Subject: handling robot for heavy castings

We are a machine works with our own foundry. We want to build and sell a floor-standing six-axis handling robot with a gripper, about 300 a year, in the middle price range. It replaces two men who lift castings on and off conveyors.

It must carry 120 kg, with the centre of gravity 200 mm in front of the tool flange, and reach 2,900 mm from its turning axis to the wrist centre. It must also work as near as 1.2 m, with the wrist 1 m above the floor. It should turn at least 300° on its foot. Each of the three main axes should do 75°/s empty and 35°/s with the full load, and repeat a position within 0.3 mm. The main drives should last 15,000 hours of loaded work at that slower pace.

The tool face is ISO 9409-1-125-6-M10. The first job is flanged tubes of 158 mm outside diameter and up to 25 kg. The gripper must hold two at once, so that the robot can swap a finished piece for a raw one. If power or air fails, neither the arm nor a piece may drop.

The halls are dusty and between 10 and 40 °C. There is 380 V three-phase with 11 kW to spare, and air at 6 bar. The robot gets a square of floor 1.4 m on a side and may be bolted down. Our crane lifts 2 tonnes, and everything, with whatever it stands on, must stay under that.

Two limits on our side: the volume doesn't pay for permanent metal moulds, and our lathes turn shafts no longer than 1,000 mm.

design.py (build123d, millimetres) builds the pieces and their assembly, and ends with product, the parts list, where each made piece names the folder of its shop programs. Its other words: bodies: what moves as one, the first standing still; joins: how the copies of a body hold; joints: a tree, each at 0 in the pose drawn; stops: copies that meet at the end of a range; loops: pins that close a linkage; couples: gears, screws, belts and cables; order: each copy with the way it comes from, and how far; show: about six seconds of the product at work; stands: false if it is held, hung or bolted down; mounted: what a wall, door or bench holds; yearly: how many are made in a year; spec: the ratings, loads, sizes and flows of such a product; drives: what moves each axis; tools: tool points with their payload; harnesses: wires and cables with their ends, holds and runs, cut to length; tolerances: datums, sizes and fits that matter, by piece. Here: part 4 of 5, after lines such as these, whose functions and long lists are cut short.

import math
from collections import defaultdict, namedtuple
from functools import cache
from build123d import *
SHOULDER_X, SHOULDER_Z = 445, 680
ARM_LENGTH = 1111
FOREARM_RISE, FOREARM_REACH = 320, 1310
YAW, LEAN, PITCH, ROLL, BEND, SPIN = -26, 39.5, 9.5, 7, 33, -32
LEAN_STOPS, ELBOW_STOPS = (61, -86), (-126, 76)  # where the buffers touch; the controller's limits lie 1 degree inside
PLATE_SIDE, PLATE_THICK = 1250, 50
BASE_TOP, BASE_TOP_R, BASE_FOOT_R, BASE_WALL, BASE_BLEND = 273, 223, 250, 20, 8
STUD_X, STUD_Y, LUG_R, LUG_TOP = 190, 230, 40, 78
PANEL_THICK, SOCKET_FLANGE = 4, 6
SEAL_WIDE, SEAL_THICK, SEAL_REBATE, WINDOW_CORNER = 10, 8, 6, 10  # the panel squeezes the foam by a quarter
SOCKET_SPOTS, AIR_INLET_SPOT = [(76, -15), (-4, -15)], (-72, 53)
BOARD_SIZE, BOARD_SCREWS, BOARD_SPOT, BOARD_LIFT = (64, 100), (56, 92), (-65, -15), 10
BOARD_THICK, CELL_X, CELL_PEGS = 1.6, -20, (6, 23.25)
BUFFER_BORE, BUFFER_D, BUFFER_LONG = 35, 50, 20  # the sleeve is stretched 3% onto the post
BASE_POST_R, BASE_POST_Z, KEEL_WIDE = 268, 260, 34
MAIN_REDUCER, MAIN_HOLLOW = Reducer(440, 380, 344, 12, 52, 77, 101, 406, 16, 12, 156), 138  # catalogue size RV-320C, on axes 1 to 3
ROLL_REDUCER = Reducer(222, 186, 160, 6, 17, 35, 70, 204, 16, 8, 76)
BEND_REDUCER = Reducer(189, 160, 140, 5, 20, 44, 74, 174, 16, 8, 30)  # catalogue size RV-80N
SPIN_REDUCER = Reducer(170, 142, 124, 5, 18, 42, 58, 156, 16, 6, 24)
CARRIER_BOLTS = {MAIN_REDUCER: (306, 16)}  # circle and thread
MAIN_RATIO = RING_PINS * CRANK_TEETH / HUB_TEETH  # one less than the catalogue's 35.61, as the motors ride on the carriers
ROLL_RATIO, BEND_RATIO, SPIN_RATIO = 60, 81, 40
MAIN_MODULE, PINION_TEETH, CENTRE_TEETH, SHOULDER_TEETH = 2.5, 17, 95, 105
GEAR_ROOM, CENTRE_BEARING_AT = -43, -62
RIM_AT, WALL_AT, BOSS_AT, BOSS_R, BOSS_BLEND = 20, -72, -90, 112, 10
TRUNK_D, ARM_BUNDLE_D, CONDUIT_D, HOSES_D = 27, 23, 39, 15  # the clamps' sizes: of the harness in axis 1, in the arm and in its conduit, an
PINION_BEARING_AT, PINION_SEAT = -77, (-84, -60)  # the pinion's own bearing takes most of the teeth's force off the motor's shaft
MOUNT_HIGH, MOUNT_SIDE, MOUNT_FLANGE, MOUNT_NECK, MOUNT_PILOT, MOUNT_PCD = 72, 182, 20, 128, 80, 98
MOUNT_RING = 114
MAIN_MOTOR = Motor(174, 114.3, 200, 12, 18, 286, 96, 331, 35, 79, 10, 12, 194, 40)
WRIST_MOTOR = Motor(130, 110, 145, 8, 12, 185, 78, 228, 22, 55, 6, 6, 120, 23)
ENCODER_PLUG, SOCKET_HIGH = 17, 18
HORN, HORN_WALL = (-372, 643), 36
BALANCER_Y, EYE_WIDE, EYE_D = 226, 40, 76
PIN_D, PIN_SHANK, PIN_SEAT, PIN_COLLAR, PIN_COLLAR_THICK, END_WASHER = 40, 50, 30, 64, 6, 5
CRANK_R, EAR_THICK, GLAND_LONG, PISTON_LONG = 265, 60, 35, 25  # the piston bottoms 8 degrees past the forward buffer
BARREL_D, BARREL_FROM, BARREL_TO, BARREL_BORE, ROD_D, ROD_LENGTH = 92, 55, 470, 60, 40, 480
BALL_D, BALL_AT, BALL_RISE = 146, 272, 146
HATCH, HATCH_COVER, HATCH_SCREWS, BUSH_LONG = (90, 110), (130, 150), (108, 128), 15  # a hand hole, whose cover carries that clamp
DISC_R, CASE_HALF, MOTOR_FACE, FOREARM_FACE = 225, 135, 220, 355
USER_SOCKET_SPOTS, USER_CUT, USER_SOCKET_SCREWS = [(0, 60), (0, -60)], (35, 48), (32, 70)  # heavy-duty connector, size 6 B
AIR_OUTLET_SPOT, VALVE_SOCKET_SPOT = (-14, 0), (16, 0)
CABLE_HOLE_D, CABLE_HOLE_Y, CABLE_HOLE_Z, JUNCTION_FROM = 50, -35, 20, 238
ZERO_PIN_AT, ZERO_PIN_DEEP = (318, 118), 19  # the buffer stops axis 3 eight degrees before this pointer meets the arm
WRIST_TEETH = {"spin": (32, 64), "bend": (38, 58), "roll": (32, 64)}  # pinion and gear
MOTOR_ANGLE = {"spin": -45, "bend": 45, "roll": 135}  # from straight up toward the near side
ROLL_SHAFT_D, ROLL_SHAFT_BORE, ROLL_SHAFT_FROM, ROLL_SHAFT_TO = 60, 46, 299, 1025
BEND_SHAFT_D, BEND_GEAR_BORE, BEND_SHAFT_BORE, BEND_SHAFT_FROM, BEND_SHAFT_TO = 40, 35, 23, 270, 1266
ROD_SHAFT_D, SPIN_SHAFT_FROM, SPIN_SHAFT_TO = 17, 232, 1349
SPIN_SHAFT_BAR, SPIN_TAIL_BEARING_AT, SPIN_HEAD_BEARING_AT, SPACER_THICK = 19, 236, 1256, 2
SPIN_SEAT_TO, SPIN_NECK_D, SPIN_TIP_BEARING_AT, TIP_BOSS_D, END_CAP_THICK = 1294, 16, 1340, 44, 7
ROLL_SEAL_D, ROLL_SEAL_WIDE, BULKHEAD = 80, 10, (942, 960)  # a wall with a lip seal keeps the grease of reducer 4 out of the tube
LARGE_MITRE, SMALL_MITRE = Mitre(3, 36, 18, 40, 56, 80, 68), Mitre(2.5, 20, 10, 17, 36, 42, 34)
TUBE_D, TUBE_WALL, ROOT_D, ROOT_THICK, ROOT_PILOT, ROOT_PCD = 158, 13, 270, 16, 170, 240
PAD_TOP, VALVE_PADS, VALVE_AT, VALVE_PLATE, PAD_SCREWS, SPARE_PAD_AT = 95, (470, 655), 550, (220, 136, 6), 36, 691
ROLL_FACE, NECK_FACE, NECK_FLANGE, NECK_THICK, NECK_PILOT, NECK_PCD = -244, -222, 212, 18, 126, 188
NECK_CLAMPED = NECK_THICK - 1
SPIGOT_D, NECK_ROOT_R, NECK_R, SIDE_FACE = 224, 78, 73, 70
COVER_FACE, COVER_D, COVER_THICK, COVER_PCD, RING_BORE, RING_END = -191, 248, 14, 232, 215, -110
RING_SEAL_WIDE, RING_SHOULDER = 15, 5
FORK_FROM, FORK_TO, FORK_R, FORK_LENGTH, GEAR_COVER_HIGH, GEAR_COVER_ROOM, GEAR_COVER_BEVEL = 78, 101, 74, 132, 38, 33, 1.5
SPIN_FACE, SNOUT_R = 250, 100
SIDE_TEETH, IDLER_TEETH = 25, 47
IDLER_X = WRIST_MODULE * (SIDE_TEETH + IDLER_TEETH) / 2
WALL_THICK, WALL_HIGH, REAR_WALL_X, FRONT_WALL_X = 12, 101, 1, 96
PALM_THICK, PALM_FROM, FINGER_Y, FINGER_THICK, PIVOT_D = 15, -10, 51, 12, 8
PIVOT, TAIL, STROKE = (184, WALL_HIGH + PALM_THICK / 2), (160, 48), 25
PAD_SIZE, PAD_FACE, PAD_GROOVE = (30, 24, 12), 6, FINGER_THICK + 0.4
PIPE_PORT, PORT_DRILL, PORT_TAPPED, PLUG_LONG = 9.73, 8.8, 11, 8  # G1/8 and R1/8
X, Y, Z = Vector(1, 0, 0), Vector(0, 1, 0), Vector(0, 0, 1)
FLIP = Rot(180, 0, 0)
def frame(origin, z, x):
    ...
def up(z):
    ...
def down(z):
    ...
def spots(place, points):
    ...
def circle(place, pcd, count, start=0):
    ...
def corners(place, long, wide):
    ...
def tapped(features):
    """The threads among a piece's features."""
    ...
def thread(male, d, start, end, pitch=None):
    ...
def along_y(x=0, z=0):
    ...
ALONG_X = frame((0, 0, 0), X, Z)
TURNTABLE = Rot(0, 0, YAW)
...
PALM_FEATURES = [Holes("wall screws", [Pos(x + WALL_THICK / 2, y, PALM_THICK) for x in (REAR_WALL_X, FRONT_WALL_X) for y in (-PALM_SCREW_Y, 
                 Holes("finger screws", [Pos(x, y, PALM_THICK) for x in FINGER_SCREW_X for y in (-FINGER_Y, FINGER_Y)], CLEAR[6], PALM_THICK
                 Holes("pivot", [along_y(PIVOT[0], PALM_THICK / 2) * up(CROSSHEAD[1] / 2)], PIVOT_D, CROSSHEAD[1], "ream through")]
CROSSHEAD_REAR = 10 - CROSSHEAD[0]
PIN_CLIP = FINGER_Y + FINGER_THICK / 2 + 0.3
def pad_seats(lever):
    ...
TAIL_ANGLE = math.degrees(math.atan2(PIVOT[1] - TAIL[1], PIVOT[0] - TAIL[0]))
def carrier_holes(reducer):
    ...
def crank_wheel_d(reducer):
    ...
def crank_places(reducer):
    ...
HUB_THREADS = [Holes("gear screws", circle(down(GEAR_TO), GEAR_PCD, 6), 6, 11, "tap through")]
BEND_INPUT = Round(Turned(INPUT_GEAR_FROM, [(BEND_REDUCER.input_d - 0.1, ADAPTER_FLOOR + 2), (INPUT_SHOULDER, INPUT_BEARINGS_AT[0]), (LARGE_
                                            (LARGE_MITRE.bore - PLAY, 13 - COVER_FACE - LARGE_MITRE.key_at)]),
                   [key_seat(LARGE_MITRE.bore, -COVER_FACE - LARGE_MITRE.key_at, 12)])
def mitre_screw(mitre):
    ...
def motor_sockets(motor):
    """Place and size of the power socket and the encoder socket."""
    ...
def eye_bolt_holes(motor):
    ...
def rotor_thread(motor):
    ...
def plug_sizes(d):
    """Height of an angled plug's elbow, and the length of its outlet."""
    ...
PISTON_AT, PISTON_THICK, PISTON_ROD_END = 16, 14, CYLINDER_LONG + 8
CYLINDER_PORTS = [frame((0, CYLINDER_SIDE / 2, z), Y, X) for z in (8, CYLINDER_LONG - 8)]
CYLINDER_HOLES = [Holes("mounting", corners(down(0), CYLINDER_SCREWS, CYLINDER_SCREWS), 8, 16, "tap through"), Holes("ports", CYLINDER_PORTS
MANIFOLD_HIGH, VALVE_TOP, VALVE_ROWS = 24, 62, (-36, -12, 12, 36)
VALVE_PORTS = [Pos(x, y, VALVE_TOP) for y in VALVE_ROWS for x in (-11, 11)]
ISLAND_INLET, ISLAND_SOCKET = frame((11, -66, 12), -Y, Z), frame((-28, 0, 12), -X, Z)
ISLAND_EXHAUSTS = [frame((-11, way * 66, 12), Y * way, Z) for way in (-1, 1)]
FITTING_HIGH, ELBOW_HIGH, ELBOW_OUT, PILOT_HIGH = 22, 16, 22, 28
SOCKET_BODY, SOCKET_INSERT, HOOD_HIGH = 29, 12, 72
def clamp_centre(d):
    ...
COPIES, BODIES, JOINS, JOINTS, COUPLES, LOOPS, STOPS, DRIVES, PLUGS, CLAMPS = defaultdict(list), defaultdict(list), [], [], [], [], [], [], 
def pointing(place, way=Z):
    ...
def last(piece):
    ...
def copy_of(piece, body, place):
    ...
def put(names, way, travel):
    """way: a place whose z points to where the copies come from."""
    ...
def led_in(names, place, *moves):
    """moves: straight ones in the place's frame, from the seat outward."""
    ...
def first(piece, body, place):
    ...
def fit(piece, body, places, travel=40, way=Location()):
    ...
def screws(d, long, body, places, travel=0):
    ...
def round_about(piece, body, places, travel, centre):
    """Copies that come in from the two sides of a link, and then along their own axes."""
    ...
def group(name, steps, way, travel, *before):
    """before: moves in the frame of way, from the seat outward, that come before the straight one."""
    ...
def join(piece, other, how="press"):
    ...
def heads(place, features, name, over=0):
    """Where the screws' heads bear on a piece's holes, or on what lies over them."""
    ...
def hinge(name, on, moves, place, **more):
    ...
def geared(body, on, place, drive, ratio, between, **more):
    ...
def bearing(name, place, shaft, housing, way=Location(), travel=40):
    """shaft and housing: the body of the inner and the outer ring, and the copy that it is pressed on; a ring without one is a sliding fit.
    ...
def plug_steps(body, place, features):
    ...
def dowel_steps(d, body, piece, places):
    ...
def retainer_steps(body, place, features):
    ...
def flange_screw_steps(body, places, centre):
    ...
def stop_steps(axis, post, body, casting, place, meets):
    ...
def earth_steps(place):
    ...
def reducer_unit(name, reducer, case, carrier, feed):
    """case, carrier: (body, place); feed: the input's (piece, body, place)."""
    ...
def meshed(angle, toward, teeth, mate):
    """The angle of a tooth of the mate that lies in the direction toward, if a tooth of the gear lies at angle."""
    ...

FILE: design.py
def motor_steps(axis, kind, motor, body, place, shaft, pinion_name, long, outlets, support=None, jog=()):
    """A servo motor with its pinion, O-ring, screws and plugs; shaft is the pinion's place, outlets the ways that the plugs face, support the place of the pinion's own bearing,
    jog the moves that take it out of mesh."""
    rotor = f"rotor {axis}"
    unit = [copy_of(f"{kind} motor {part}", body, place) for part in ("case", "stator", "brake", "encoder")] + [copy_of(f"{kind} motor rotor", rotor, shaft * FLIP)]
    unit += [copy_of(f"{kind} motor bearing", body, place * up(z)) for z in (motor.flange - 11, motor.body - 14)]
    seat, end_screw = (50, 70) if motor is MAIN_MOTOR else (8, 20)
    steps = fit(f"O-ring {int(motor.pilot)}x2", body, place * up(-0.8), 10)
    if support:
        bench = first(pinion_name, rotor, shaft) + bearing("6910", support, (rotor, last(pinion_name)), (body,), FLIP, 170) + fit("Circlip 50", rotor, support * FLIP, 170)
        gear = group(f"pinion {axis}", bench, shaft, motor.reach)
    else:
        gear = fit(pinion_name, rotor, shaft, motor.reach)
    steps += group(f"motor {axis}", [{"put": unit}, *gear, *screws(motor.end_screw, end_screw, rotor, shaft * up(motor.reach + seat), 80)], place, 230 if motor is MAIN_MOTOR else 115, *jog)
    steps += screws(motor.screw, long, body, circle(place * up(motor.flange), motor.pcd, 4, 45))
    for (socket, d), turned, use in zip(motor_sockets(motor), outlets, "me"):
        at = place * socket * Rot(0, 0, turned)
        steps += fit(f"Angled plug M{d}", body, at, 16)
        PLUGS[f"{use}{axis}"] = (unit[0], last(f"Angled plug M{d}"), d, at * up(plug_sizes(d)[0]) * ALONG_X * up(plug_sizes(d)[1]))
    for holes in eye_bolt_holes(motor):
        steps += fit("Eye bolt", body, [place * p for p in holes.places], 20)
    return steps


def main_reducer(axis, joint, name, housing, link, case_body, case_link):
    at, step = link * joint.seat, -crank_wheel_d(joint.reducer) / joint.reducer.input_d
    case, carrier, hub, *rest = reducer_unit(name, joint.reducer, (case_body, case_link * joint.case), (housing, at), (f"{name} reducer hub", f"input {axis}", at))
    rest.append(copy_of(f"{name} reducer seal", case_body, case_link * joint.case * down(joint.reducer.length - 1)))
    for k, place in enumerate(crank_places(joint.reducer), 1):
        rest.append(copy_of(f"{name} reducer crank", f"crank {axis}-{k}", at * place))
        geared(f"crank {axis}-{k}", housing, at * place * up(55), f"axis {axis}", MAIN_RATIO / step,
               [rest[-1], rest[1] if joint is AXIS_2 else carrier], unit=True)
    geared(f"input {axis}", housing, at, f"crank {axis}-{k}", step, [hub, rest[-1]], unit=True)
    return [case, carrier, hub, *rest]


def centre_gear_steps(axis, joint, name, gear, housing, link):
    at, body = link * joint.seat, f"input {axis}"
    return [*fit(gear, body, at, 60, FLIP), *screws(6, 25, body, heads(at, CENTRE_GEAR.features, "hub screws")),
            *bearing("61830", at * up(CENTRE_BEARING_AT), (body, last(f"{name} reducer hub")), (housing,), FLIP)]


def closing_steps(axis, joint, body, link):
    """Carrier screws and cable sleeve go straight in from the case's side; for axis 1 the base is turned over in a fixture."""
    at = link * joint.seat
    steps = screws(CARRIER_BOLTS[joint.reducer][1], 110, body, heads(at, carrier_holes(joint.reducer), "carrier screws"), 200)
    bench = first("Cable sleeve", body, at) + [step for d, z in SLEEVE_RINGS for step in fit(f"O-ring {d}x3", body, at * down(z), 20)]
    steps += group(f"sleeve {axis}", bench, at, 400) + screws(6, 16, body, heads(at, CABLE_SLEEVE.features, "flange screws"))
    return steps + fit("Edge guard", body, at * up(SLEEVE_END), 25) + join("Edge guard", "Cable sleeve")


def main_drive(axis, joint, body, link, gear, outlets):
    mount, pinion_name = link * mount_place(joint), "Long pinion" if joint.lift else "Main pinion"
    shaft = link * pinion_axis(joint) * up(BOSS_AT - joint.lift - MOUNT_HIGH) * Rot(0, 0, meshed(0, 0, joint.teeth, PINION_TEETH))
    bench = first("Motor mount", body, mount) + fit(f"O-ring {MOUNT_RING}x2", body, mount * down(0.8), 10)
    steps = [*group(f"mount {axis}", bench, mount, 40), *screws(8, 70, body, heads(mount, MOUNT_FEATURES, "mount screws"), 20),
             *motor_steps(axis, "Main", MAIN_MOTOR, body, mount * up(MOUNT_HIGH), shaft, pinion_name, 35, outlets, link * pinion_axis(joint) * up(PINION_BEARING_AT))]
    geared(f"rotor {axis}", body, shaft, f"input {axis}", -joint.teeth / PINION_TEETH, [last(pinion_name), gear])
    return steps


def clamp_steps(name, d, body, place, long=10):
    steps = fit(f"Pipe clamp {d}", body, place, 20)
    CLAMPS[name] = {"by": last(f"Pipe clamp {d}"), "at": list((place * clamp_centre(d)).position), "along": pointing(place, Y)}
    return steps + screws(6, long, body, place * up(3))


def bracket_steps(name, piece, bracket, body, place, screw_side, aside, d=ARM_BUNDLE_D, turned=0):
    bench = first(piece, body, place) + clamp_steps(name, d, body, place * bracket_clamp(bracket) * Rot(0, 0, turned))
    face = place * screw_side
    steps = [{"group": f"{name} bracket", "steps": bench}, *led_in([f"@{name} bracket"], face, Z * 10, aside)]
    return steps + led_in([copy_of("Screw M6x16", body, p) for p in bracket_screws(bracket, face)], face, Z * 26, aside)


def key_step(wide, body, shaft, place, seat, *aside):
    return led_in([copy_of(f"Key {wide}", body, place * seat.place)], place * seat.place, Z * 8, *aside) + join(f"Key {wide}", shaft)


def set_screw_step(body, place, hole, bore):
    return fit("Set screw M6x8", body, place * hole.places[0] * up(bore / 2 + 8 - hole.places[0].position.Y), 14)


def mitre_steps(mitre, body, place, travel=50):  # the shims behind it, which set the backlash, are left out
    return fit("Large mitre gear" if mitre is LARGE_MITRE else "Small mitre gear", body, place, travel, FLIP) + set_screw_step(body, place, mitre_screw(mitre), mitre.bore)


def bulkhead_steps(piece, nut, body, place):
    return fit(piece, body, place * up(PANEL_THICK)) + fit(nut, body, place * FLIP)


def socket_steps(pieces, body, panel_place, points, holes):
    steps = [step for piece, place in zip(pieces, spots(panel_place * up(PANEL_THICK), points)) for step in fit(piece, body, place)]
    return steps + screws(4, 10, body, heads(panel_place, [holes], holes.name, SOCKET_FLANGE))


def base_steps():
    steps = first("Base", "base", Location()) + stop_steps(1, "Stop post", "base", "Base", BASE_POST, "Turntable-1")
    steps += fit("Rating plate", "base", RATING_PLATE_PLACE, 10) + join("Rating plate", "Base", "glue")
    steps += put(main_reducer(1, AXIS_1, "Main", "turntable", TURNTABLE, "base", Location()), Location(), MAIN_REDUCER.length - 50)
    steps += screws(12, 45, "base", case_bolts(MAIN_REDUCER, AXIS_1.case * down(MAIN_REDUCER.top)))
    steps += centre_gear_steps(1, AXIS_1, "Main", "Centre gear", "turntable", TURNTABLE)
    steps += fit("Turntable", "turntable", TURNTABLE, 120) + closing_steps(1, AXIS_1, "turntable", TURNTABLE)
    steps += main_drive(1, AXIS_1, "turntable", TURNTABLE, "Centre gear-1", (180, 110))
    steps += fit("Grease plug", "turntable", [TURNTABLE * p for p in grease_ports(AXIS_1)], 15)
    return steps + fit("Grease plug", "turntable", TURNTABLE * DRUM_PORT) + stop_steps(2, "Stop post", "turntable", "Turntable", TURNTABLE * CHEEK_POST, "Lower arm-1")


def base_panel_steps():
    """The panel comes forward on its leads' slack for a change of cell."""
    at = BASE_PANEL_PLACE
    steps = first("Base panel", "base", at) + earth_steps(at * PANEL_EARTH.places[0])
    for place in STANDOFF_HOLES.places:
        steps += fit("Standoff", "base", at * place * FLIP, 15, FLIP) + join("Standoff", "Base panel")
    steps += socket_steps(("Power socket", "Base socket"), "base", at, SOCKET_SPOTS, BASE_SOCKET_HOLES) + bulkhead_steps("Air bulkhead", "Lock nut M20", "base", at * Pos(*AIR_INLET_SPOT))
    steps += fit("Encoder board", "base", BOARD_PLACE) + screws(3, 8, "base", corners(BOARD_PLACE * up(BOARD_THICK), *BOARD_SCREWS))
    seal = fit("Panel seal", "base", at * up(-SEAL_REBATE), 15) + join("Panel seal", "Base", "glue")
    return seal + group("base panel", steps, at, 60) + screws(6, 12, "base", heads(Location(), BASE_FEATURES, "panel screws", PANEL_THICK))


def arm_steps():
    bench = first("Lower arm", "lower arm", ARM)
    for axis, joint, name, gear, housing, link in ((2, AXIS_2, "Main", "Shoulder gear", "turntable", TURNTABLE), (3, AXIS_3, "Elbow", "Centre gear", "elbow", ELBOW)):
        bench += put(main_reducer(axis, joint, name, housing, link, "lower arm", ARM), ARM * joint.case * FLIP, joint.reducer.length - 50)
        bench += screws(joint.reducer.case_screw, 45, "lower arm", case_bolts(joint.reducer, ARM * joint.case * down(joint.reducer.top)))
        bench += centre_gear_steps(axis, joint, name, gear, housing, link)
    steps = group("lower arm", bench, ARM * along_y(), 120) + closing_steps(2, AXIS_2, "turntable", TURNTABLE)
    bench = first("Elbow housing", "elbow", ELBOW) + stop_steps(3, "Elbow stop post", "elbow", "Elbow housing", ELBOW * DISC_POST, "Lower arm-1")
    bench += dowel_steps(10, "elbow", "Elbow housing", heads(ELBOW, ELBOW_FEATURES, "forearm dowels"))
    steps += group("elbow housing", bench, ELBOW * along_y() * FLIP, 120) + closing_steps(3, AXIS_3, "elbow", ELBOW)
    steps += fit("Grease plug", "turntable", [TURNTABLE * p for p in grease_ports(AXIS_2)], 15) + fit("Grease plug", "elbow", [ELBOW * p for p in grease_ports(AXIS_3)], 15)
    steps += fit("Grease plug", "elbow", heads(ELBOW, ELBOW_FEATURES, "gear case ports"), 15)
    steps += fit("Grommet", "elbow", ELBOW * CABLE_HOLE * up(JUNCTION_FROM), 25, FLIP) + join("Grommet", "Elbow housing")
    steps += fit("Zero pin", "elbow", ELBOW * ZERO_PIN * up(-ZERO_PIN_DEEP), 30) + join("Zero pin", "Elbow housing")
    steps += main_drive(2, AXIS_2, "turntable", TURNTABLE, "Shoulder gear-1", (-110, -90))
    return steps + main_drive(3, AXIS_3, "elbow", ELBOW, "Centre gear-2", (180, 110))

def harness_steps():
    """The harness comes built and tested, with its plugs on; once it is drawn through the sleeves, its clamps are closed round it and their brackets screwed on."""
    bar = first("Clamp bar", "base", CLAMP_BAR_PLACE) + clamp_steps("base", TRUNK_D, "base", CLAMP_BAR_PLACE * BAR_CLAMP)
    steps = group("base bracket", bar, FLIP, 80) + screws(6, 16, "base", [p * up(BRACKET_THICK) for p in BAR_SEATS]) + earth_steps(EARTH_POINT)
    steps += bracket_steps("motor 1", "Sleeve bracket", SLEEVE_BRACKET, "turntable", TURNTABLE * TUB_BRACKET_PLACE, up(BRACKET_THICK), Y * -400, CONDUIT_D, 140)
    steps += fit("Cable boot", "turntable", TURNTABLE * AXIS_1.seat * down(BOSS_AT), 25)
    JOINS.append(["Cable boot-1", "Cable sleeve-1", "press"])
    steps += clamp_steps("tub", CONDUIT_D, "turntable", TURNTABLE * TUB_CLAMP)
    for name, body, seat in (("shoulder", "turntable", TURNTABLE * AXIS_2.seat), ("elbow", "elbow", ELBOW * AXIS_3.seat)):
        steps += bracket_steps(name, "Sleeve bracket", SLEEVE_BRACKET, body, seat * SLEEVE_BRACKET_PLACE, up(BRACKET_THICK), X * 280)
    steps += bracket_steps("lower hub", "Arm bracket", ARM_BRACKET, "lower arm", ARM * ARM_BRACKET_PLACE, FLIP, Z * 100)
    foot, = heads(ARM * HATCH_PLACE, HATCH_FEATURES, "clamp screw")
    cover = first("Hatch cover", "lower arm", ARM * HATCH_PLACE) + fit("Spacer bush", "lower arm", foot) + clamp_steps("beam", ARM_BUNDLE_D, "lower arm", foot * up(BUSH_LONG), 25)
    steps += group("beam bracket", cover, ARM * HATCH_PLACE, 80) + screws(6, 16, "lower arm", heads(ARM, ARM_FEATURES, "cover screws", BRACKET_THICK))
    return steps + base_panel_steps()


def balancer_steps():
    """The balancer is fitted and changed with the arm upright and its pressure let off; both eyes slide onto their pins from the far side."""
    rear, front = (TURNTABLE * Pos(HORN[0], BALANCER_Y, HORN[1])).position, (ARM * Pos(-CRANK_R, BALANCER_Y, 0)).position
    across = Vector(pointing(TURNTABLE, Y))
    barrel_at, rod_at = (frame(p, (front - rear).cross(across), front - rear) for p in (rear, front))
    unit = [{"put": [copy_of("Balancer barrel", "balancer barrel", barrel_at), copy_of("Balancer rod", "balancer rod", rod_at)]}]
    unit += fit("Accumulator", "balancer barrel", barrel_at * Pos(BALL_AT, 0, BALL_RISE), 30, ALONG_X * FLIP)
    seats, steps = [("turntable", "Turntable", TURNTABLE * HORN_FACE), ("lower arm", "Lower arm", ARM * EAR_FACE)], []
    for body, casting, face in seats:
        steps += fit("Balancer pin", body, face, 150) + join("Balancer pin", casting)
    steps += group("balancer", unit, TURNTABLE * along_y(), 200)
    for body, _, face in seats:
        steps += fit("End washer", body, face * up(PIN_END), 80) + screws(16, 110, body, face * up(PIN_END + END_WASHER), 60)  # 305 N m
    hinge("balancer swing", "turntable", "balancer barrel", barrel_at * along_y())
    JOINTS.append({"name": "balancer stroke", "type": "slide", "on": "balancer barrel", "moves": "balancer rod", "at": list(front), "axis": pointing(barrel_at, X),
                   "range": [BARREL_FROM + 12 + ROD_LENGTH - (front - rear).length, BARREL_TO - GLAND_LONG - PISTON_LONG + ROD_LENGTH - (front - rear).length]})
    LOOPS.append({"between": ["balancer rod", "lower arm"], "at": list(front), "axis": list(across)})
    return steps


def forearm_steps():
    inner, centre = WRIST * ALONG_X * up(-FOREARM_REACH), WRIST * ALONG_X
    steps = first("Forearm", "elbow", FOREARM)
    steps += bearing("6912", FOREARM * up(ROLL_BEARING_AT), ("roll shaft", "Roll shaft-1"), ("elbow", "Forearm-1"), FLIP) + retainer_steps("elbow", FOREARM, FOREARM_FEATURES)
    steps += fit("Roll shaft", "roll shaft", inner, 760)
    steps += fit("Roll shaft seal", "elbow", FOREARM * up(BULKHEAD[1] - ROLL_SEAL_WIDE - 1), 110) + join("Roll shaft seal", "Forearm") + plug_steps("elbow", FOREARM, FOREARM_FEATURES)
    for seat, aside in zip(ROLL_SHAFT.features, (X * -60, X * 60)):
        steps += key_step(18, "roll shaft", "Roll shaft", inner, seat, aside)
    steps += fit("Roll gear", "roll shaft", inner, 50, FLIP) + fit("Circlip 60", "roll shaft", FOREARM * down(ROLL_GEAR.shape.start), 15)
    steps += put(reducer_unit("Roll", ROLL_REDUCER, ("elbow", FOREARM * ROLL_CASE), ("wrist", inner * ROLL_CASE), ("Roll reducer input", "roll shaft", inner * ROLL_CASE)), FOREARM, 80)
    steps += screws(8, 35, "elbow", case_bolts(ROLL_REDUCER, FOREARM * ROLL_CASE * down(ROLL_REDUCER.top)))
    steps += fit("Wrist spigot", "wrist", centre) + screws(8, 25, "wrist", heads(centre, SPIGOT_FEATURES, "carrier screws"))
    steps += dowel_steps(8, "wrist", "Wrist spigot", heads(centre, SPIGOT_FEATURES, "neck dowels"))

    bend = first("Bend shaft", "bend shaft", inner) + bearing("6908", inner * up(BEND_BEARING_AT), ("bend shaft", "Bend shaft-1"), ("wrist",), travel=60)
    steps += group("bend shaft", bend, centre, 980) + retainer_steps("wrist", centre, SPIGOT_FEATURES)
    steps += key_step(12, "bend shaft", "Bend shaft", inner, BEND_SHAFT.features[1]) + mitre_steps(LARGE_MITRE, "bend shaft", centre * FLIP)
    steps += bearing("6808", inner * up(ROLL_SHAFT_FROM), ("bend shaft", "Bend shaft-1"), ("roll shaft",), FLIP)
    steps += key_step(6, "bend shaft", "Bend shaft", inner, BEND_SHAFT.features[0])
    steps += fit("Bend gear", "bend shaft", inner, 40, FLIP) + fit("Circlip 35", "bend shaft", inner * down(BEND_GEAR.shape.start), 15)

    journal = ("spin shaft", "Spin stub-1")
    rod = first("Spin shaft", "spin shaft", inner) + fit("Spin stub", "spin shaft", inner, 40, FLIP) + join("Spin stub", "Spin shaft")
    rod += fit("Dowel 5x20", "spin shaft", inner * STUB_PIN_AXIS * up(-10), 30) + join("Dowel 5x20", "Spin stub")
    rod += bearing("6903", inner * up(SPIN_HEAD_BEARING_AT), ("spin shaft", "Spin shaft-1"), ("bend shaft",), travel=100)
    steps += group("spin shaft", rod, centre, 1060) + fit("Bore ring", "bend shaft", inner * up(SPIN_HEAD_BEARING_END + 0.05), 100)
    steps += fit("Backlash ring", "spin shaft", inner * up(SPIN_HEAD_BEARING_END), 100)  # ground to the mitre gear's mounting distance
    steps += key_step(5, "spin shaft", "Spin shaft", inner, SPIN_SHAFT.features[0]) + mitre_steps(SMALL_MITRE, "spin shaft", centre * FLIP, 100)
    steps += bearing("6001", inner * up(SPIN_TIP_BEARING_AT), ("spin shaft", "Spin shaft-1"), ("wrist",))
    steps += bearing("6803", inner * up(BEND_SHAFT_FROM), journal, ("bend shaft",), FLIP, 50) + fit("Spacer ring", "spin shaft", inner * down(BEND_SHAFT_FROM), 50)
    steps += key_step(5, "spin shaft", "Spin stub", inner, SPIN_STUB.features[0]) + fit("Spin gear", "spin shaft", inner, 50, FLIP)
    steps += fit("Spacer ring", "spin shaft", inner * down(SPIN_GEAR.shape.start), 20)
    steps += bearing("6903", inner * up(SPIN_TAIL_BEARING_AT), journal, ("elbow",), FLIP) + fit("Circlip 17", "spin shaft", inner * down(SPIN_TAIL_BEARING_AT), 15)
    steps = group("forearm", steps, FOREARM, 140) + flange_screw_steps("elbow", circle(FOREARM * up(FOREARM_FACE + ROOT_THICK), ROOT_PCD, 12), FOREARM)

    geared("roll shaft", "elbow", FOREARM * ROLL_CASE * FLIP, "axis 4", ROLL_RATIO, ["Roll reducer input-1", "Roll reducer carrier-1"], unit=True)
    # The wrist is coupled: the controller also turns motor 5 with axis 4, and motor 6 with axes 4 and 5; the couples give each motor's own axis only
    for axis, name, twist, outlets in ((6, "spin", 0, (0, 0)), (5, "bend", 0, (0, 0)), (4, "roll", -90, (90, 90))):
        at, piece = ELBOW * WRIST_MOTOR_AXES[name] * up(MOTOR_FACE), f"{name.title()} pinion"
        (small, large), jog = WRIST_TEETH[name], (Z * 7, Vector(pointing(FLIP, BEND_MOTOR_ASIDE))) * (name == "bend")
        shaft = at * Rot(0, 0, meshed(ROLL, MOTOR_ANGLE[name], large, small))
        steps += motor_steps(axis, "Wrist", WRIST_MOTOR, "elbow", at * FLIP * Rot(0, 0, twist), shaft, piece, 25, outlets, jog=jog)
        geared(f"rotor {axis}", "elbow", shaft * up(-6), f"{name} shaft", -large / small, [last(piece), last(f"{name.title()} gear")])
    return steps


def cartridge_steps(body, housing, place, angle):
    shaft = place * Rot(0, 0, angle)
    steps = first("Cross shaft", body, shaft) + bearing("6003", place * up(FORK_TO - 10), (body, last("Cross shaft")), (housing,), travel=50)
    steps += fit("Cartridge", housing, place, 100, FLIP) + bearing("6003", place * up(SMALL_MITRE.back), (body, last("Cross shaft")), (housing,), FLIP)
    for seat in CROSS_SHAFT.features:
        steps += key_step(5, body, "Cross shaft", shaft, seat)
    steps += mitre_steps(SMALL_MITRE, body, shaft) + fit("Side gear", body, shaft) + set_screw_step(body, shaft, SIDE_GEAR.features[0], ROD_SHAFT_D)
    return group(body, steps, place, 100) + screws(6, 35, housing, heads(place, CARTRIDGE.features, "flange screws"))


def wrist_steps():
    cross = 180 / SMALL_MITRE.teeth
    idler = meshed(cross - BEND, 0, SIDE_TEETH, IDLER_TEETH)
    short = meshed(idler, 0, IDLER_TEETH, SIDE_TEETH)
    steps = fit("Wrist body", "wrist", WRIST, 220, ALONG_X) + plug_steps("wrist", WRIST, WRIST_BODY_FEATURES)
    steps += fit("End cap", "wrist", WRIST * TIP_SEAT, 15) + join("End cap", "Wrist body")
    steps += flange_screw_steps("wrist", circle(WRIST * ALONG_X * up(NECK_FACE + NECK_CLAMPED), NECK_PCD, 8, 22.5), WRIST * ALONG_X)
    steps += fit("Tilt housing", "tilt", TILT, 240, ALONG_X) + plug_steps("tilt", TILT, TILT_FEATURES)
    steps += cartridge_steps("cross shaft", "wrist", WRIST * along_y(), cross)
    steps += bearing("6818", WRIST * along_y() * up(FORK_BEARING_AT), ("wrist", "Cartridge-1"), ("tilt", "Tilt housing-1"))

    feed, cover = WRIST * along_y() * Rot(0, 0, 180 / LARGE_MITRE.teeth), TILT * BEND_CASE
    steps += fit("Ring seal", "tilt", TILT * along_y() * up(RING_END - RING_SHOULDER - RING_SEAL_WIDE), 110, FLIP) + join("Ring seal", "Tilt housing")  # lip outward, against dust
    case, shaft = WRIST * BEND_CASE, feed * up(COVER_FACE)
    unit = reducer_unit("Bend", BEND_REDUCER, ("wrist", case), ("tilt", cover), ("Bend reducer input", "input 5", shaft))
    bench = [{"put": [unit.pop(2)]}]  # the input gear comes loose with its reducer
    for z in INPUT_BEARINGS_AT:
        bench += bearing("6908", shaft * up(z), ("input 5", "Bend reducer input-1"), ("wrist",), travel=60)
    bench += fit("Bend adapter", "wrist", case, 70, FLIP) + retainer_steps("wrist", case, BEND_ADAPTER.features)
    bench += key_step(12, "input 5", "Bend reducer input", shaft, BEND_INPUT.features[0]) + mitre_steps(LARGE_MITRE, "input 5", feed * FLIP)
    steps += group("reducer 5", [{"put": unit}, *group("bend input", bench, case, 40)], cover * FLIP, 170)
    steps += screws(8, 90, "wrist", case_bolts(BEND_REDUCER, case * down(BEND_REDUCER.top)))
    steps += dowel_steps(8, "tilt", "Tilt housing", heads(TILT, TILT_FEATURES, "cover dowels"))
    # The cover's 21 screws are drawn to 17 kN only, 250 MPa under their heads; they hold 3,000 N m by friction.
    steps += fit("Wrist cover", "tilt", cover, 40, FLIP) + screws(8, 25, "tilt", heads(cover, WRIST_COVER.features, "carrier screws"))
    steps += screws(6, 25, "tilt", heads(cover, WRIST_COVER.features, "rim screws")) + fit("Grease plug", "tilt", heads(cover, WRIST_COVER.features, "grease ports"))

    steps += cartridge_steps("short shaft", "tilt", TILT * along_y(2 * IDLER_X), short)
    pin = TILT * along_y(IDLER_X)
    steps += fit("Idler pin", "tilt", pin) + join("Idler pin", "Tilt housing")
    wheel = first("Idler gear", "idler", pin * Rot(0, 0, idler)) + bearing("6003", pin * up(IDLER_BEARING_AT), ("tilt",), ("idler", "Idler gear-1"))
    steps += group("idler", wheel, pin, 40) + fit("Circlip 17", "tilt", pin * up(IDLER_BEARING_AT + 10), 25)
    steps += fit("Gear cover", "tilt", TILT * FORK_FACE, 50) + screws(6, 35, "tilt", heads(TILT * FORK_FACE, GEAR_COVER_FEATURES, "rim screws"), 15)
    steps += plug_steps("tilt", TILT * FORK_FACE, GEAR_COVER_FEATURES)

    spindle = TILT * ALONG_X * Rot(0, 0, cross - short)
    unit = reducer_unit("Spin", SPIN_REDUCER, ("tilt", TILT * SPIN_CASE), ("tool", TOOL * down(TOOL_BACK)), ("Spin reducer input", "input 6", spindle * down(SPIN_FACE)))
    steps += group("reducer 6", [{"put": unit}, *mitre_steps(SMALL_MITRE, "input 6", spindle * up(2 * IDLER_X))], spindle, 80)
    steps += screws(6, 35, "tilt", case_bolts(SPIN_REDUCER, TILT * SPIN_CASE * down(SPIN_REDUCER.top)))
    steps += fit("Tool flange", "tool", TOOL) + screws(8, 25, "tool", heads(TOOL, TOOL_FLANGE.features, "carrier screws"), 15)

    geared("input 5", "wrist", feed * up(BEND_SEAT), "axis 5", BEND_RATIO, ["Bend reducer input-1", "Bend reducer carrier-1"], unit=True)
    geared("bend shaft", "wrist", WRIST * ALONG_X * up(NOSE_END), "input 5", -1, ["Large mitre gear-1", "Large mitre gear-2"])
    geared("input 6", "tilt", spindle * up(SNOUT_FACE), "axis 6", SPIN_RATIO, ["Spin reducer input-1", "Spin reducer carrier-1"], unit=True)
    geared("short shaft", "tilt", TILT * along_y(2 * IDLER_X) * up(SIDE_FACE), "input 6", -1, ["Small mitre gear-3", "Small mitre gear-4"])
    geared("idler", "tilt", pin * up(IDLER_BEARING_AT), "short shaft", -SIDE_TEETH / IDLER_TEETH, ["Idler gear-1", "Side gear-2"])
    geared("cross shaft", "wrist", WRIST * along_y() * up(SIDE_FACE), "idler", -IDLER_TEETH / SIDE_TEETH, ["Side gear-1", "Idler gear-1"])
    geared("spin shaft", "wrist", FOREARM * up(BEND_SHAFT_FROM - 1), "cross shaft", 1, ["Small mitre gear-1", "Small mitre gear-2"])
    return steps


def wall_place(claw, x):
    return claw * frame((x, 0, 0), X, Y)


def finger_places(claw):
    return [claw * frame((0, y + FINGER_THICK / 2, 0), -Y, X) for y in (-FINGER_Y, FINGER_Y)]


def finger_steps(piece, body, place):
    steps = first(piece, body, place)
    for seat in pad_seats(piece == "Lever"):
        steps += fit("Finger pad", body, place * seat, 12) + fit("Pad screw", body, place * seat * up(PAD_FACE - 0.22), 16)
    return steps


def cylinder_place(number):
    """Both cylinders have their ports on the hoses' side."""
    return wall_place(TOOL * CLAWS[number - 1], REAR_WALL_X + WALL_THICK) * Pos(0, TAIL[1]) * Rot(0, 0, -90 if number == 1 else 90)


PORT_PIECES = ("Holding valve", "Elbow fitting")


def port_elbows(number):
    return [cylinder_place(number) * port * Rot(0, 0, turned if number == 2 else 180 - turned) for port, turned in zip(CYLINDER_PORTS, (-35, 0))]


def claw_steps(number):
    claw, piston, cylinder = TOOL * CLAWS[number - 1], f"piston {number}", cylinder_place(number)
    palm, tail, pivot = claw * up(WALL_HIGH), claw * Pos(TAIL[0], 0, TAIL[1]), claw * along_y(*PIVOT)
    rod_end = CROSSHEAD_REAR + 12
    steps = put([copy_of("Grip cylinder", "tool", cylinder), copy_of("Grip piston", piston, cylinder)], claw, 110)
    steps += screws(8, 25, "tool", heads(cylinder, CYLINDER_HOLES, "mounting", WALL_THICK))
    for piece, place in zip(PORT_PIECES, port_elbows(number)):  # the holding valve keeps the claw shut if a hose fails, until air on the opening port lifts it
        steps += fit(piece, "tool", place)
    steps += fit("Push rod", piston, tail * ALONG_X * up(rod_end), 20) + fit("Coupling nut", piston, cylinder * up(PISTON_ROD_END), 45)
    steps += fit("Crosshead", piston, tail, 16, ALONG_X)  # rod, nut and crosshead are drawn tight, so that the stud isn't bent
    bench = first("Palm", "tool", palm)
    for k, place in enumerate(finger_places(claw)):
        bench += group(f"finger {number}.{k + 1}", finger_steps("Fixed finger", "tool", place), claw, 20)
    bench += screws(6, 25, "tool", [p * down(-PALM_THICK) for p in heads(palm, PALM_FEATURES, "finger screws")])
    steps += group(f"palm {number}", bench, claw, 40) + screws(6, 25, "tool", heads(palm, PALM_FEATURES, "wall screws"))
    steps += fit("Lever pin", "tool", pivot, 120) + fit("Lever pin", piston, tail * along_y(), 120)
    JOINTS.append({"name": f"claw {number}", "type": "slide", "on": "tool", "moves": piston, "at": list(cylinder.position), "axis": pointing(cylinder), "range": [0, STROKE]})
    STOPS.extend({"joint": f"claw {number}", "at": at, "between": [last("Grip piston"), last("Grip cylinder")]} for at in (0, STROKE))
    DRIVES.append({"joint": f"claw {number}", "by": [last("Grip cylinder"), last("Grip piston")], "rated": 1680, "peak": 1870, "speed": 100})  # 6 bar
    for k, (place, way) in enumerate(zip(finger_places(claw), (FLIP, Location()))):
        lever = f"lever {2 * number + k - 1}"
        steps += group(lever, finger_steps("Lever", lever, place), pivot * way, 30)
        for body, pin in (("tool", pivot), (piston, tail * along_y())):
            steps += fit("E-clip", body, pin * way * up(PIN_CLIP + 0.02), 12, ALONG_X)
        hinge(lever, "tool", lever, pivot * way * up(FINGER_Y))
        LOOPS.append({"between": [lever, piston], "type": "slot", "at": list(tail.position), "axis": pointing(pivot), "along": pointing(place * Rot(0, 0, TAIL_ANGLE), X)})
    return steps


def gripper_steps():
    weldment = first("Frame plate", "tool", TOOL)
    for claw in (TOOL * c for c in CLAWS):
        weldment += fit("Slope plate", "tool", claw) + join("Slope plate", "Frame plate", "weld")
        for piece, x in (("Front wall", FRONT_WALL_X), ("Rear wall", REAR_WALL_X)):
            weldment += put([copy_of(piece, "tool", wall_place(claw, x))], claw, 20) + join(piece, "Slope plate", "weld")
    JOINS.append(["Slope plate-1", "Slope plate-2", "weld"])
    weldment += fit("Centring ring", "tool", TOOL, 20, FLIP) + join("Centring ring", "Frame plate")
    steps = fit("Dowel 10x24", "tool", TOOL * Pos(*TOOL_DOWEL, -12)) + join("Dowel 10x24", "Tool flange")
    steps += group("gripper frame", weldment, TOOL, 40) + screws(10, 30, "tool", heads(TOOL, FRAME_PLATE_FEATURES, "flange screws"), 60)
    return steps + claw_steps(1) + claw_steps(2) + clamp_steps("gripper", HOSES_D, "tool", TOOL * CLAWS[0] * HOSE_CLAMP)

def air_steps():
    at, plate = ELBOW * USER_PANEL_PLACE, FOREARM * VALVE_PLATE_PLACE
    bench = first("User panel", "elbow", at) + socket_steps(["User socket"] * 2, "elbow", at, USER_SOCKET_SPOTS, USER_SOCKET_HOLES)
    bench += bulkhead_steps("Reducing bulkhead", "Lock nut M20", "elbow", at * Pos(*AIR_OUTLET_SPOT)) + bulkhead_steps("Valve socket", "Lock nut M16", "elbow", at * Pos(*VALVE_SOCKET_SPOT))
    steps = group("user panel", bench, at, 40)
    steps += screws(6, 12, "elbow", heads(ELBOW, ELBOW_FEATURES, "panel screws", PANEL_THICK))
    steps += fit("Valve plate", "elbow", plate) + screws(6, 16, "elbow", heads(FOREARM, FOREARM_FEATURES, "valve plate screws", VALVE_PLATE[2]))
    steps += screws(6, 10, "elbow", heads(FOREARM, FOREARM_FEATURES, "spare pad screws"))
    steps += fit("Hose bracket", "elbow", plate * HOSE_BRACKET_PLACE) + screws(6, 12, "elbow", heads(plate, VALVE_PLATE_FEATURES, "bracket screws", BRACKET_THICK))
    steps += clamp_steps("forearm", HOSES_D, "elbow", plate * HOSE_BRACKET_PLACE * bracket_clamp(HOSE_BRACKET) * Rot(0, 0, -45))
    coils = [copy_of("Solenoid", "elbow", ISLAND * Pos(0, y) * Rot(0, 0, turned)) for y in VALVE_ROWS[:2] for turned in (0, 180)]
    steps += put([copy_of("Valve island", "elbow", ISLAND), *coils], ISLAND, 30) + screws(6, 30, "elbow", spots(ISLAND * up(MANIFOLD_HIGH), ISLAND_SCREWS))
    steps += fit("Straight fitting 6", "elbow", [ISLAND * p for p in VALVE_PORTS[:4]]) + fit("Straight fitting 4", "elbow", [ISLAND * p for p in VALVE_PORTS[4:]])
    steps += [step for p in ISLAND_EXHAUSTS for step in fit("Silencer", "elbow", ISLAND * p, 12)]
    return steps + fit("Inlet fitting", "elbow", ISLAND * ISLAND_INLET, 12)  # its non-return valve keeps the claws shut if the air fails


BOARD_PLACE = BASE_PANEL_PLACE * Pos(*BOARD_SPOT) * down(PANEL_THICK - BOARD_LIFT)
ISLAND = FOREARM * VALVE_PLATE_PLACE * VALVE_ISLAND_PLACE
YAW_STOP = 180 - math.degrees(math.asin((KEEL_WIDE + BUFFER_D) / 2 / BASE_POST_R))
hinge("axis 1", "base", "turntable", up(BASE_TOP), range=[-YAW_STOP - YAW, YAW_STOP - YAW])
hinge("axis 2", "turntable", "lower arm", ARM * AXIS_2.case * up(MAIN_REDUCER.seat), range=[LEAN - at for at in LEAN_STOPS])
hinge("axis 3", "lower arm", "elbow", ARM * AXIS_3.case * up(MAIN_REDUCER.seat), range=[at - LEAN + PITCH for at in ELBOW_STOPS])
hinge("axis 4", "elbow", "wrist", WRIST * ALONG_X * up(ROLL_FACE), range=[-180 - ROLL, 180 - ROLL])
hinge("axis 5", "wrist", "tilt", WRIST * along_y(), range=[-120 - BEND, 120 - BEND])
hinge("axis 6", "tilt", "tool", TOOL * up(TOOL_BACK), range=[-360 - SPIN, 360 - SPIN])

ORDER = base_steps() + arm_steps() + balancer_steps() + forearm_steps() + wrist_steps() + harness_steps() + air_steps() + gripper_steps()
# On site the robot is lowered onto the studs of the anchored plate; here the plate comes up from below
ORDER += group("floor plate", first("Floor plate", "base", Location()) + fit("Anchor stud", "base", studs(PLATE_THICK + 90), 60), FLIP, 120)
for anchor_piece, lift in (("Washer M24", 0), ("Nut M24", 4), ("Nut M24", 25.5)):
    ORDER += round_about(anchor_piece, "base", studs(LUG_TOP + lift), 70, Location())

# Rated torque is the motor's (28 or 8 N m up to 1,500 rpm) through the whole ratio at 80%, or the reducer's if that is less.
# Speeds are at the motors' top speed of 3,000 rpm. The controller lifts the full load at 40 degrees a second on axes 1 to 3, and at half the top speed on the wrist.
# The RV-320C's catalogue rates it by output speed, for 6,000 h: 3,136 N m at 15 rpm, 3,538 at 10 and 4,361 at 5; the rated torque of axes 1 to 3 is that at their lifting speed.
# Their peak is the driver's torque limit, which keeps an emergency stop within the reducer's momentary 15,680 N m; the controller plans starts and stops within its 7,840.
# On the wrist the peak is the reducer's limit for starts and stops.
MAIN_RATED, MAIN_PEAKS = 4000, (10000, 10000, 9000)
# Stretched level with 120 kg, axis 3 holds 3,900 N m and axis 2 9,600 N m. The balancer has 90 bar and 1.25 l of gas with the arm upright, and a full reach pushes in 0.46 l of oil.
# A fast reach ends at 197 bar (213 at 40 C) and 7,900 N m, which settle to 147 bar and 5,900 N m as the gas cools; drive 2 is then left with 4,600 N m at most, in any pose and with any load.
WRIST_STAGE = {name: large / small for name, (small, large) in WRIST_TEETH.items()}
for number, kind, unit, ratio, rated, peak in (
        *[(k, "Main", k, MAIN_RATIO * joint.teeth / PINION_TEETH, MAIN_RATED, MAIN_PEAKS[k - 1]) for k, joint in enumerate((AXIS_1, AXIS_2, AXIS_3), 1)],
        (4, "Wrist", 3, WRIST_STAGE["roll"] * ROLL_RATIO, 780, 1900), (5, "Wrist", 2, WRIST_STAGE["bend"] * BEND_RATIO, 784, 1900), (6, "Wrist", 1, WRIST_STAGE["spin"] * SPIN_RATIO, 410, 1000)):
    rated = min(0.8 * ratio * (28 if kind == "Main" else 8), rated)
    DRIVES.append({"joint": f"axis {number}", "by": [f"{kind} motor stator-{unit}", f"{kind} motor rotor-{unit}"], "rated": round(rated), "peak": peak, "speed": round(18000 / ratio), "brake": True,
                   **({"with": f"axis {number - 1}"} if number > 4 else {})})


# ================================================================ wiring
# The cabinet, with its isolator, breakers and fuses, is left out; its two leads end in the hoods on the base.
# Motors: six servo drivers on a 560 V bus from 3 x 380 V; 16.5 A (41 A peak) for each of motors 1 to 3 and 5.4 A (14 A peak) for each of 4 to 6, through the power socket.
# At 3,000 rpm their back-EMF is 436 and 380 V peak. Each motor has one lead of fine-stranded single cores, one core to a contact, in one conduit that its plug's gland grips.
# Earth: the motors' earth cores end on the earth rail of the power socket, which is its leading contact; from there a wire goes to the panel and one to the base.
# The encoders' screens run from the plugs' shells over the board to its standoffs and to the signal socket.
# Twist: the harness is clamped untwisted with each axis at mid-travel, and its stretches on axes 1, 2 and 3 take 340, 170 and 300 degrees a metre each way. There the cores lie loose
# and greased in a soft jacket. The motor cores bear 1,100 degrees a metre and the 5 mm signal cables 400; the hose's wall is sheared by 3.6%.
# Brakes: 24 V from each driver's brake output, 1.2 A and 0.6 A, on a pair in the motor's lead. The cabinet's stop button drops the bus and the brakes.
# Encoders: 5 V, 0.1 A each, and one data pair to each driver, through the signal socket and the encoder board, whose 3.6 V cell keeps the turn counters.
# Valves: 24 V outputs, 0.1 A each, through the signal socket and the socket on the elbow. Air: 6 bar, from the base's bulkhead to the elbow's.
# Stations 3 and 4 of the island are blanked, with neither air nor coils; their loops only keep dirt out. The two capped sockets on the elbow are for a user's leads, which are left out
AXES, POWER_POLES, SIGNAL_POLES, RAIL_TERMINALS = range(1, 7), 33, 40, 8
TRUNK_NETS = ["+5V", *[f"D{axis}{side}" for axis in AXES for side in "PN"], "GND", "SCREEN"]
VALVE_NETS = ["SHUT1", "OPEN1", "SHUT2", "OPEN2", "0V", "SCREEN"]
COLOURS = ["white", "brown", "green", "yellow", "grey", "pink", "blue", "red", "black"]
SHOULDER = TURNTABLE * Pos(SHOULDER_X, 0, SHOULDER_Z)


def plug_poles(d):
    return 7 if d == ENCODER_PLUG else 8


def encoder_nets(axis):
    return ["SCREEN", "VBAT", "GND", "+5V", "GND", f"D{axis}P", f"D{axis}N"]


def end(on, by, place, **more):
    return {"on": on, "by": by, "at": list(place.position), "out": pointing(place), **more}


def led(link, *points):
    return [list((link * Pos(*p)).position) for p in points]


def breakout(link, at, along):
    return {"at": led(link, at)[0], "along": pointing(link, Vector(along).normalized())}


def tied(*via):
    return {"via": list(via), "cover": "ties"}


def jacketed(*via):
    return {"via": list(via), "cover": "sleeve"}


def conduit(bore, *via):
    return {"via": list(via), "cover": f"conduit {bore}"}


def motor_wires():
    """The power socket's poles 1 to 9 are of 40 A, 10 to 21 of 10 A, and the rest are for 24 V."""
    wires, phase_pins, brake_pins = [], iter(range(1, 22)), iter(range(22, POWER_POLES + 1))
    for axis in AXES:
        size, amps, brake = (4, 16.5, 1.2) if axis <= 3 else (1, 5.4, 0.6)
        cores = [(f"{phase}{axis}", next(phase_pins), size, colour, amps) for phase, colour in zip("UVW", ("brown", "black", "grey"))] + [("PE", f"PE{axis + 2}", size, "green-yellow", 0)]
        cores += [(f"{net}{axis}", next(brake_pins), 0.5, colour, brake) for net, colour in (("BRAKE", "white"), ("RETURN", "blue"))]
        wires += [[net, f"power.{pole}", f"m{axis}.{pin}", f"{mm2} mm2 PTFE flex 600 V {colour}", load] for pin, (net, pole, mm2, colour, load) in enumerate(cores, 1)]
    return wires


def signal_cable(start, to, nets, first_pin=1):
    return {"kind": f"{len(nets) - 1}x0.14 screened torsion robot cable, 400 degrees a metre" + ", twisted pairs" * (nets is not VALVE_NETS), "d": 5, "from": start, "to": to,
            "cores": [[net, str(first_pin + k), str(k + 1), *(("screen", 0) if net == "SCREEN" else (COLOURS[k], 0.1))] for k, net in enumerate(nets)]}


def hose(start, to, d, bore, kind="black"):
    return {"kind": f"{kind} PU hose {d}x{bore}", "d": d, "from": start, "to": to}


SOCKET_BACKS = [p * down(PANEL_THICK - SOCKET_INSERT) for p in spots(BASE_PANEL_PLACE, SOCKET_SPOTS)]
ARM_HARNESS = {
    "name": "Arm", "after": "Tool flange-1",
    "ends": {
        "power": end("Base panel-1", f"heavy-duty {POWER_POLES + RAIL_TERMINALS}", SOCKET_BACKS[0], drawn="Power socket-1", keyed="coding pins", amps=40),
        "signal": end("Base panel-1", f"heavy-duty {SIGNAL_POLES}", SOCKET_BACKS[1], drawn="Base socket-1", keyed="coding pins"),
        **{f"j{k}": {"board": "Encoder board-1", "ref": f"J{k}", "keyed": "numbered sleeves"} for k in range(1, 8)},
        **{name: end(case, f"M{d} {plug_poles(d)}", outlet, drawn=plug, keyed="by its length") for name, (case, plug, d, outlet) in PLUGS.items()},
        "earth": end("Earth screw-1", "ring M6", EARTH_POINT * along_y(), row=pointing(EARTH_POINT)),
        "panel earth": end("Earth screw-2", "ring M6", BASE_PANEL_PLACE * PANEL_EARTH.places[0] * along_y() * FLIP, row=list(X)),
        "air in": end("Air bulkhead-1", "fitting", BASE_PANEL_PLACE * Pos(*AIR_INLET_SPOT) * down(PANEL_THICK - 20)),
        "air out": end("Reducing bulkhead-1", "fitting", ELBOW * USER_PANEL_PLACE * Pos(*AIR_OUTLET_SPOT) * down(PANEL_THICK - 20)),
        "valves": end("User panel-1", "M12 8", ELBOW * USER_PANEL_PLACE * Pos(*VALVE_SOCKET_SPOT) * down(PANEL_THICK - 12), drawn="Valve socket-1", fitted_in_place=True),
    },
    "holds": {
        **{name: {**CLAMPS[name], "after": f"@{name} bracket"} for name in ("base", "motor 1", "shoulder", "lower hub", "beam", "elbow")},
        "tub": {**CLAMPS["tub"], "after": CLAMPS["tub"]["by"]},
        "to motor 2": breakout(TURNTABLE, (330, -200, 570), (5, 0, 4)),
        "to wrist": breakout(ELBOW, (-28, -100, 130), (-2, 0, 6)),
        "motor tops": breakout(ELBOW, (-60, -90, 385), (0, 1, 6)),
    },
    "runs": [
        tied("power", 225, "base"), ["signal", 250, [-215, 4, 165], "base"], ["air in", 345, [-235, 85, 190], [-185, 120, 110], "base"],
        {"via": ["signal", 90, "j7"], "cover": "twisted"}, ["power", 440, "earth"], ["power", 80, "panel earth"],
        *[[f"j{axis}", 240 + 6 * axis, [-205, 75, 85 + 11 * axis], "base"] for axis in AXES],
        jacketed("base", 1035, [-15, 0, 120], [5, 0, 240], *led(TURNTABLE, (0, 0, 440), (0, 0, 480), (30, 10, 630), (10, -50, 720)), "motor 1"),
        conduit(12, "motor 1", 370, *led(TURNTABLE, (-62, -195, 565), (-115, -190, 535), (-148, -165, 620)), "m1"), ["motor 1", 425, *led(TURNTABLE, (-130, -200, 620), (-190, -130, 800)), "e1"],
        conduit(29, "motor 1", 190, "tub"),
        conduit(29, "tub", 355, *led(TURNTABLE, (183, -195, 481)), "to motor 2"),
        conduit(12, "to motor 2", 330, "m2"), ["to motor 2", 390, "e2"], jacketed("to motor 2", 225, "shoulder"),
        jacketed("shoulder", 440, *led(SHOULDER, (0, 0, 0), (0, 170, -10)), "lower hub"),
        jacketed("lower hub", 765, "beam"),
        jacketed("beam", 641, *led(ARM, (0, 368, ARM_LENGTH - 110)), *led(ELBOW, (0, 300, 0), (0, 60, 0)), "elbow"),
        conduit(12, "elbow", 195, "m3"), ["elbow", 405, "e3"], conduit(17, "elbow", 200, "to wrist"),
        conduit(7, "to wrist", 190, "m4"), ["to wrist", 120, "e4"], conduit(17, "to wrist", 265, "motor tops"),
        conduit(7, "motor tops", 195, "m5"), ["motor tops", 115, "e5"], conduit(7, "motor tops", 260, "m6"), ["motor tops", 215, "e6"],
        *[["elbow", long, *led(ELBOW, (220, CABLE_HOLE_Y, CABLE_HOLE_Z)), name] for name, long in (("air out", 430), ("valves", 445))],
    ],
    "wires": [*[[net, f"signal.{k}", f"j7.{k}", "AWG24 " + ("red" if k == 1 else "black" if net == "GND" else COLOURS[k % 2]), 0.6 if k in (1, 14) else 0.02] for k, net in enumerate(TRUNK_NETS, 1)],
              *[["PE", f"power.PE{k}", f"{stud}.1", "4 mm2 green-yellow"] for k, stud in enumerate(("earth", "panel earth"), 1)], *motor_wires()],
    "cables": [*[signal_cable(f"j{axis}", f"e{axis}", encoder_nets(axis)) for axis in AXES], signal_cable("signal", "valves", VALVE_NETS, 21), hose("air in", "air out", 12, 8, "black torsion-grade")],
}


def valve_port(k):
    return end(f"Straight fitting {6 if k < 4 else 4}-{k % 4 + 1}", "fitting", ISLAND * VALVE_PORTS[k] * up(FITTING_HIGH))


def single_lead(name, start, to, long, points, cable):
    return {"name": name, "ends": {"a": start, "b": to}, "runs": [["a", long, *led(ELBOW, *points), "b"]], "cables": [cable]}


CLAW_PORTS = [p * up(ELBOW_HIGH) * ALONG_X * up(ELBOW_OUT) for number in (1, 2) for p in port_elbows(number)]
# With these hoses on, the program keeps axes 4 and 6 together within half a turn each way; the bare flange has its whole range.
GRIPPER_HOSES = {
    "name": "Gripper hoses",
    "ends": {**{f"v{k}": valve_port(k) for k in range(4)}, **{f"c{k}": end(f"{PORT_PIECES[k % 2]}-{k // 2 + 1}", "fitting", port) for k, port in enumerate(CLAW_PORTS)}},
    "holds": {name: CLAMPS[name] for name in ("forearm", "gripper")},
    "runs": [*[[f"v{k}", long, "forearm"] for k, long in enumerate((130, 142, 145, 155))],
             tied("forearm", 1990, *led(ELBOW, (410, -180, 380), (380, -250, 150), (520, -270, 40), (770, -240, 200), (1020, -220, 310), (1300, -240, 300), (1480, -170, 255)), "gripper"),
             *[["gripper", long, *led(TOOL, (x, -105, z)), f"c{k}"] for k, (long, x, z) in enumerate(((255, 100, 165), (235, 110, 195), (255, -100, 165), (235, -110, 195)))]],
    "cables": [hose(f"v{k}", f"c{k}", 6, 4) for k in range(4)],
}
OUTLETS = ELBOW * USER_PANEL_PLACE * up(PANEL_THICK)
HARNESSES = [
    ARM_HARNESS, GRIPPER_HOSES,
    single_lead("Island air", end("Reducing bulkhead-1", "fitting", OUTLETS * Pos(*AIR_OUTLET_SPOT, 20)), end("Inlet fitting-1", "fitting", ISLAND * ISLAND_INLET * up(FITTING_HIGH)),
                600, [(330, -215, 200), (485, -170, 400)], hose("a", "b", 8, 6)),
    single_lead("Island cable", end("Valve socket-1", "M12 8", OUTLETS * Pos(*VALVE_SOCKET_SPOT, 14), exit=pointing(ELBOW, (X + Z).normalized())), end("Valve island-1", "M12 8", ISLAND * ISLAND_SOCKET * up(12)),
                540, [(380, -165, 200), (400, -110, 400)], signal_cable("a", "b", VALVE_NETS)),
    *[single_lead(f"Blanking loop {k}", valve_port(k + 3), valve_port(k + 5), 370, [(VALVE_AT - 22, y - 40, 595), (VALVE_AT, y, 645), (VALVE_AT + 22, y + 40, 595)], hose("a", "b", 4, 2.5, "green"))
      for k, y in ((1, 14), (2, 36))],
    *[single_lead(f"Pilot hose {number}", *[end(f"{piece}-{number}", "fitting", p * up(PILOT_HIGH)) for piece, p in zip(PORT_PIECES, port_elbows(number))], 95, [], hose("a", "b", 4, 2.5))
      for number in (1, 2)],
]

# ================================================================ pieces
IRON, CAST_ALUMINIUM, ALUMINIUM = "ductile iron", "aluminium A356", "aluminium 6061-T6"
STEEL, FINGER_STEEL, SHAFT_STEEL, ALLOY = "mild steel S235", "structural steel S355", "steel C45", "alloy steel 42CrMo4"
SILVER, GREY, BLACK, OLIVE = "#c9c9cb paint", "#b0aeaa paint", "#1c1c1c paint", "#3e4030 paint"
BRIGHT, ZINC, BLACKENED = "steel", "zinc steel", "blackened steel"


def made(name, material, finish, features=()):
    return {name: {"folder": name.lower().replace(" ", "_"), "material": material, "finish": finish, **({"threads": tapped(features)} if features else {})}}


def bought(name, what, material, finish, grams, threads=(), **more):
    return {name: {"bought": what, "material": material, "finish": finish, "grams": grams, **({"threads": list(threads)} if threads else {}), **more}}


def reducer_pieces(name, reducer, what, feed, grams):
    case, carrier, race, shaft = grams
    return {**bought(f"{name} reducer case", what, "steel", "#4c4840 paint", case), **bought(f"{name} reducer carrier", what, "steel", BRIGHT, carrier, tapped(carrier_holes(reducer))),
            **bought(f"{name} reducer bearing", what, "steel", "chrome", race), **bought(f"{name} reducer seal", what, "rubber FKM", "black rubber", reducer.carrier // 3),
            **(bought(f"{name} reducer crank", what, "steel", BRIGHT, 1350) if reducer in CARRIER_BOLTS else {}),
            **bought(f"{name} reducer {feed}", what, "steel", BRIGHT, shaft, tapped(HUB_THREADS) * (feed == "hub"))}


def motor_pieces(kind, motor, what, grams):
    sockets = [thread(True, d, (p * up(4)).position, (p * up(SOCKET_HIGH)).position, 1) for p, d in motor_sockets(motor)]
    return {**bought(f"{kind} motor case", what, "aluminium", BLACK, grams[0], sockets + tapped(eye_bolt_holes(motor))), **bought(f"{kind} motor stator", what, "steel", "copper", grams[1]),
            **bought(f"{kind} motor rotor", what, "steel", BRIGHT, grams[2], tapped(rotor_thread(motor))), **bought(f"{kind} motor brake", what, "steel", ZINC, grams[3]),
            **bought(f"{kind} motor encoder", what, "plastic", "green plastic", grams[4]), **bought(f"{kind} motor bearing", what, "steel", "chrome", grams[5])}


def standard(prefix, what, **more):
    return {name: {"bought": what + name[len(prefix):].split()[0], **more} for name in COPIES if name.startswith(prefix)}


BALANCER = "hydropneumatic counterbalance cylinder 60/40 x 340, rated 280 bar, with gauge and relief valve set to 250 bar"
GRIP_CYLINDER = "compact pneumatic cylinder ISO 21287, 63 x 25, double acting, 6 bar"
VALVES = "valve island, two 5/2 double-solenoid valves 24 V 2 W and two blanked stations, M12 plug"
RV_320C = "hollow two-stage cycloidal reducer RV-320C with centre gear hub, 35.61:1, 3,136 N m at 15 rpm, 7,840 N m in starts and stops, 15,680 N m momentary"  # 79.5 kg without the hub
RV_320C_GRAMS = (13600, 56200, 2700, 4500)
RV_80N = "two-stage cycloidal reducer RV-80N with input gear, 81:1, 784 N m at 15 rpm, 1,960 N m in starts and stops"  # 9.3 kg without the gear
HIGH_TENSILE = ("M16x110", "M12x45", "M8x25", "M8x35", "M8x90", "M6x35")  # the screws of the balancer's pins and of the reducers
PORT_THREAD, BULKHEAD_THREAD = [thread(True, PIPE_PORT, (0, 0, 0), (0, 0, -7))], [thread(True, 20, (0, 0, 0), (0, 0, -20), 1.5)]
PIECES = {
    **made("Floor plate", STEEL, "#66625f paint", FLOOR_FEATURES),
    **made("Base", IRON, BLACK, BASE_FEATURES),
    **made("Base panel", STEEL, BLACK, [BASE_SOCKET_HOLES, PANEL_EARTH]),
    **made("User panel", STEEL, BLACK, [USER_SOCKET_HOLES]),
    **made("Encoder board", "FR4", "green"),
    **made("Turntable", IRON, SILVER, TURNTABLE_FEATURES),
    **made("Lower arm", IRON, SILVER, ARM_FEATURES),
    **made("Arm bracket", STEEL, BLACK, bracket_thread(ARM_BRACKET)),
    **made("Sleeve bracket", STEEL, BLACK, bracket_thread(SLEEVE_BRACKET)),
    **made("Balancer pin", ALLOY, BLACKENED, BALANCER_PIN.features),
    **made("Elbow housing", CAST_ALUMINIUM, SILVER, ELBOW_FEATURES),
    **made("Motor mount", IRON, SILVER, MOUNT_FEATURES),
    **made("Centre gear", ALLOY, BRIGHT),
    **made("Shoulder gear", ALLOY, BRIGHT),
    **made("Main pinion", ALLOY, BRIGHT),
    **made("Long pinion", ALLOY, BRIGHT),
    **made("Cable sleeve", ALUMINIUM, "black anodised aluminium"),
    **made("Forearm", CAST_ALUMINIUM, SILVER, FOREARM_FEATURES),
    **made("Roll pinion", ALLOY, BRIGHT),
    **made("Roll gear", ALLOY, BRIGHT),
    **made("Bend pinion", ALLOY, BRIGHT),
    **made("Bend gear", ALLOY, BRIGHT),
    **made("Spin pinion", ALLOY, BRIGHT),
    **made("Spin gear", ALLOY, BRIGHT, SPIN_GEAR.features),
    **made("Roll shaft", SHAFT_STEEL, BRIGHT),
    **made("Bend shaft", SHAFT_STEEL, BRIGHT),
    **made("Spin shaft", SHAFT_STEEL, BRIGHT),
    **made("Valve plate", STEEL, BLACK, VALVE_PLATE_FEATURES),
    **made("Wrist spigot", IRON, SILVER, SPIGOT_FEATURES),
    **made("Wrist body", CAST_ALUMINIUM, SILVER, WRIST_BODY_FEATURES),
    **made("Tilt housing", CAST_ALUMINIUM, SILVER, TILT_FEATURES),
    **made("Wrist cover", ALUMINIUM, SILVER, WRIST_COVER.features),
    **made("Gear cover", ALUMINIUM, SILVER),
    **made("Cartridge", SHAFT_STEEL, BRIGHT),
    **made("Cross shaft", SHAFT_STEEL, BRIGHT),
    **made("Side gear", ALLOY, BRIGHT, SIDE_GEAR.features),
    **made("Idler gear", ALLOY, BRIGHT),
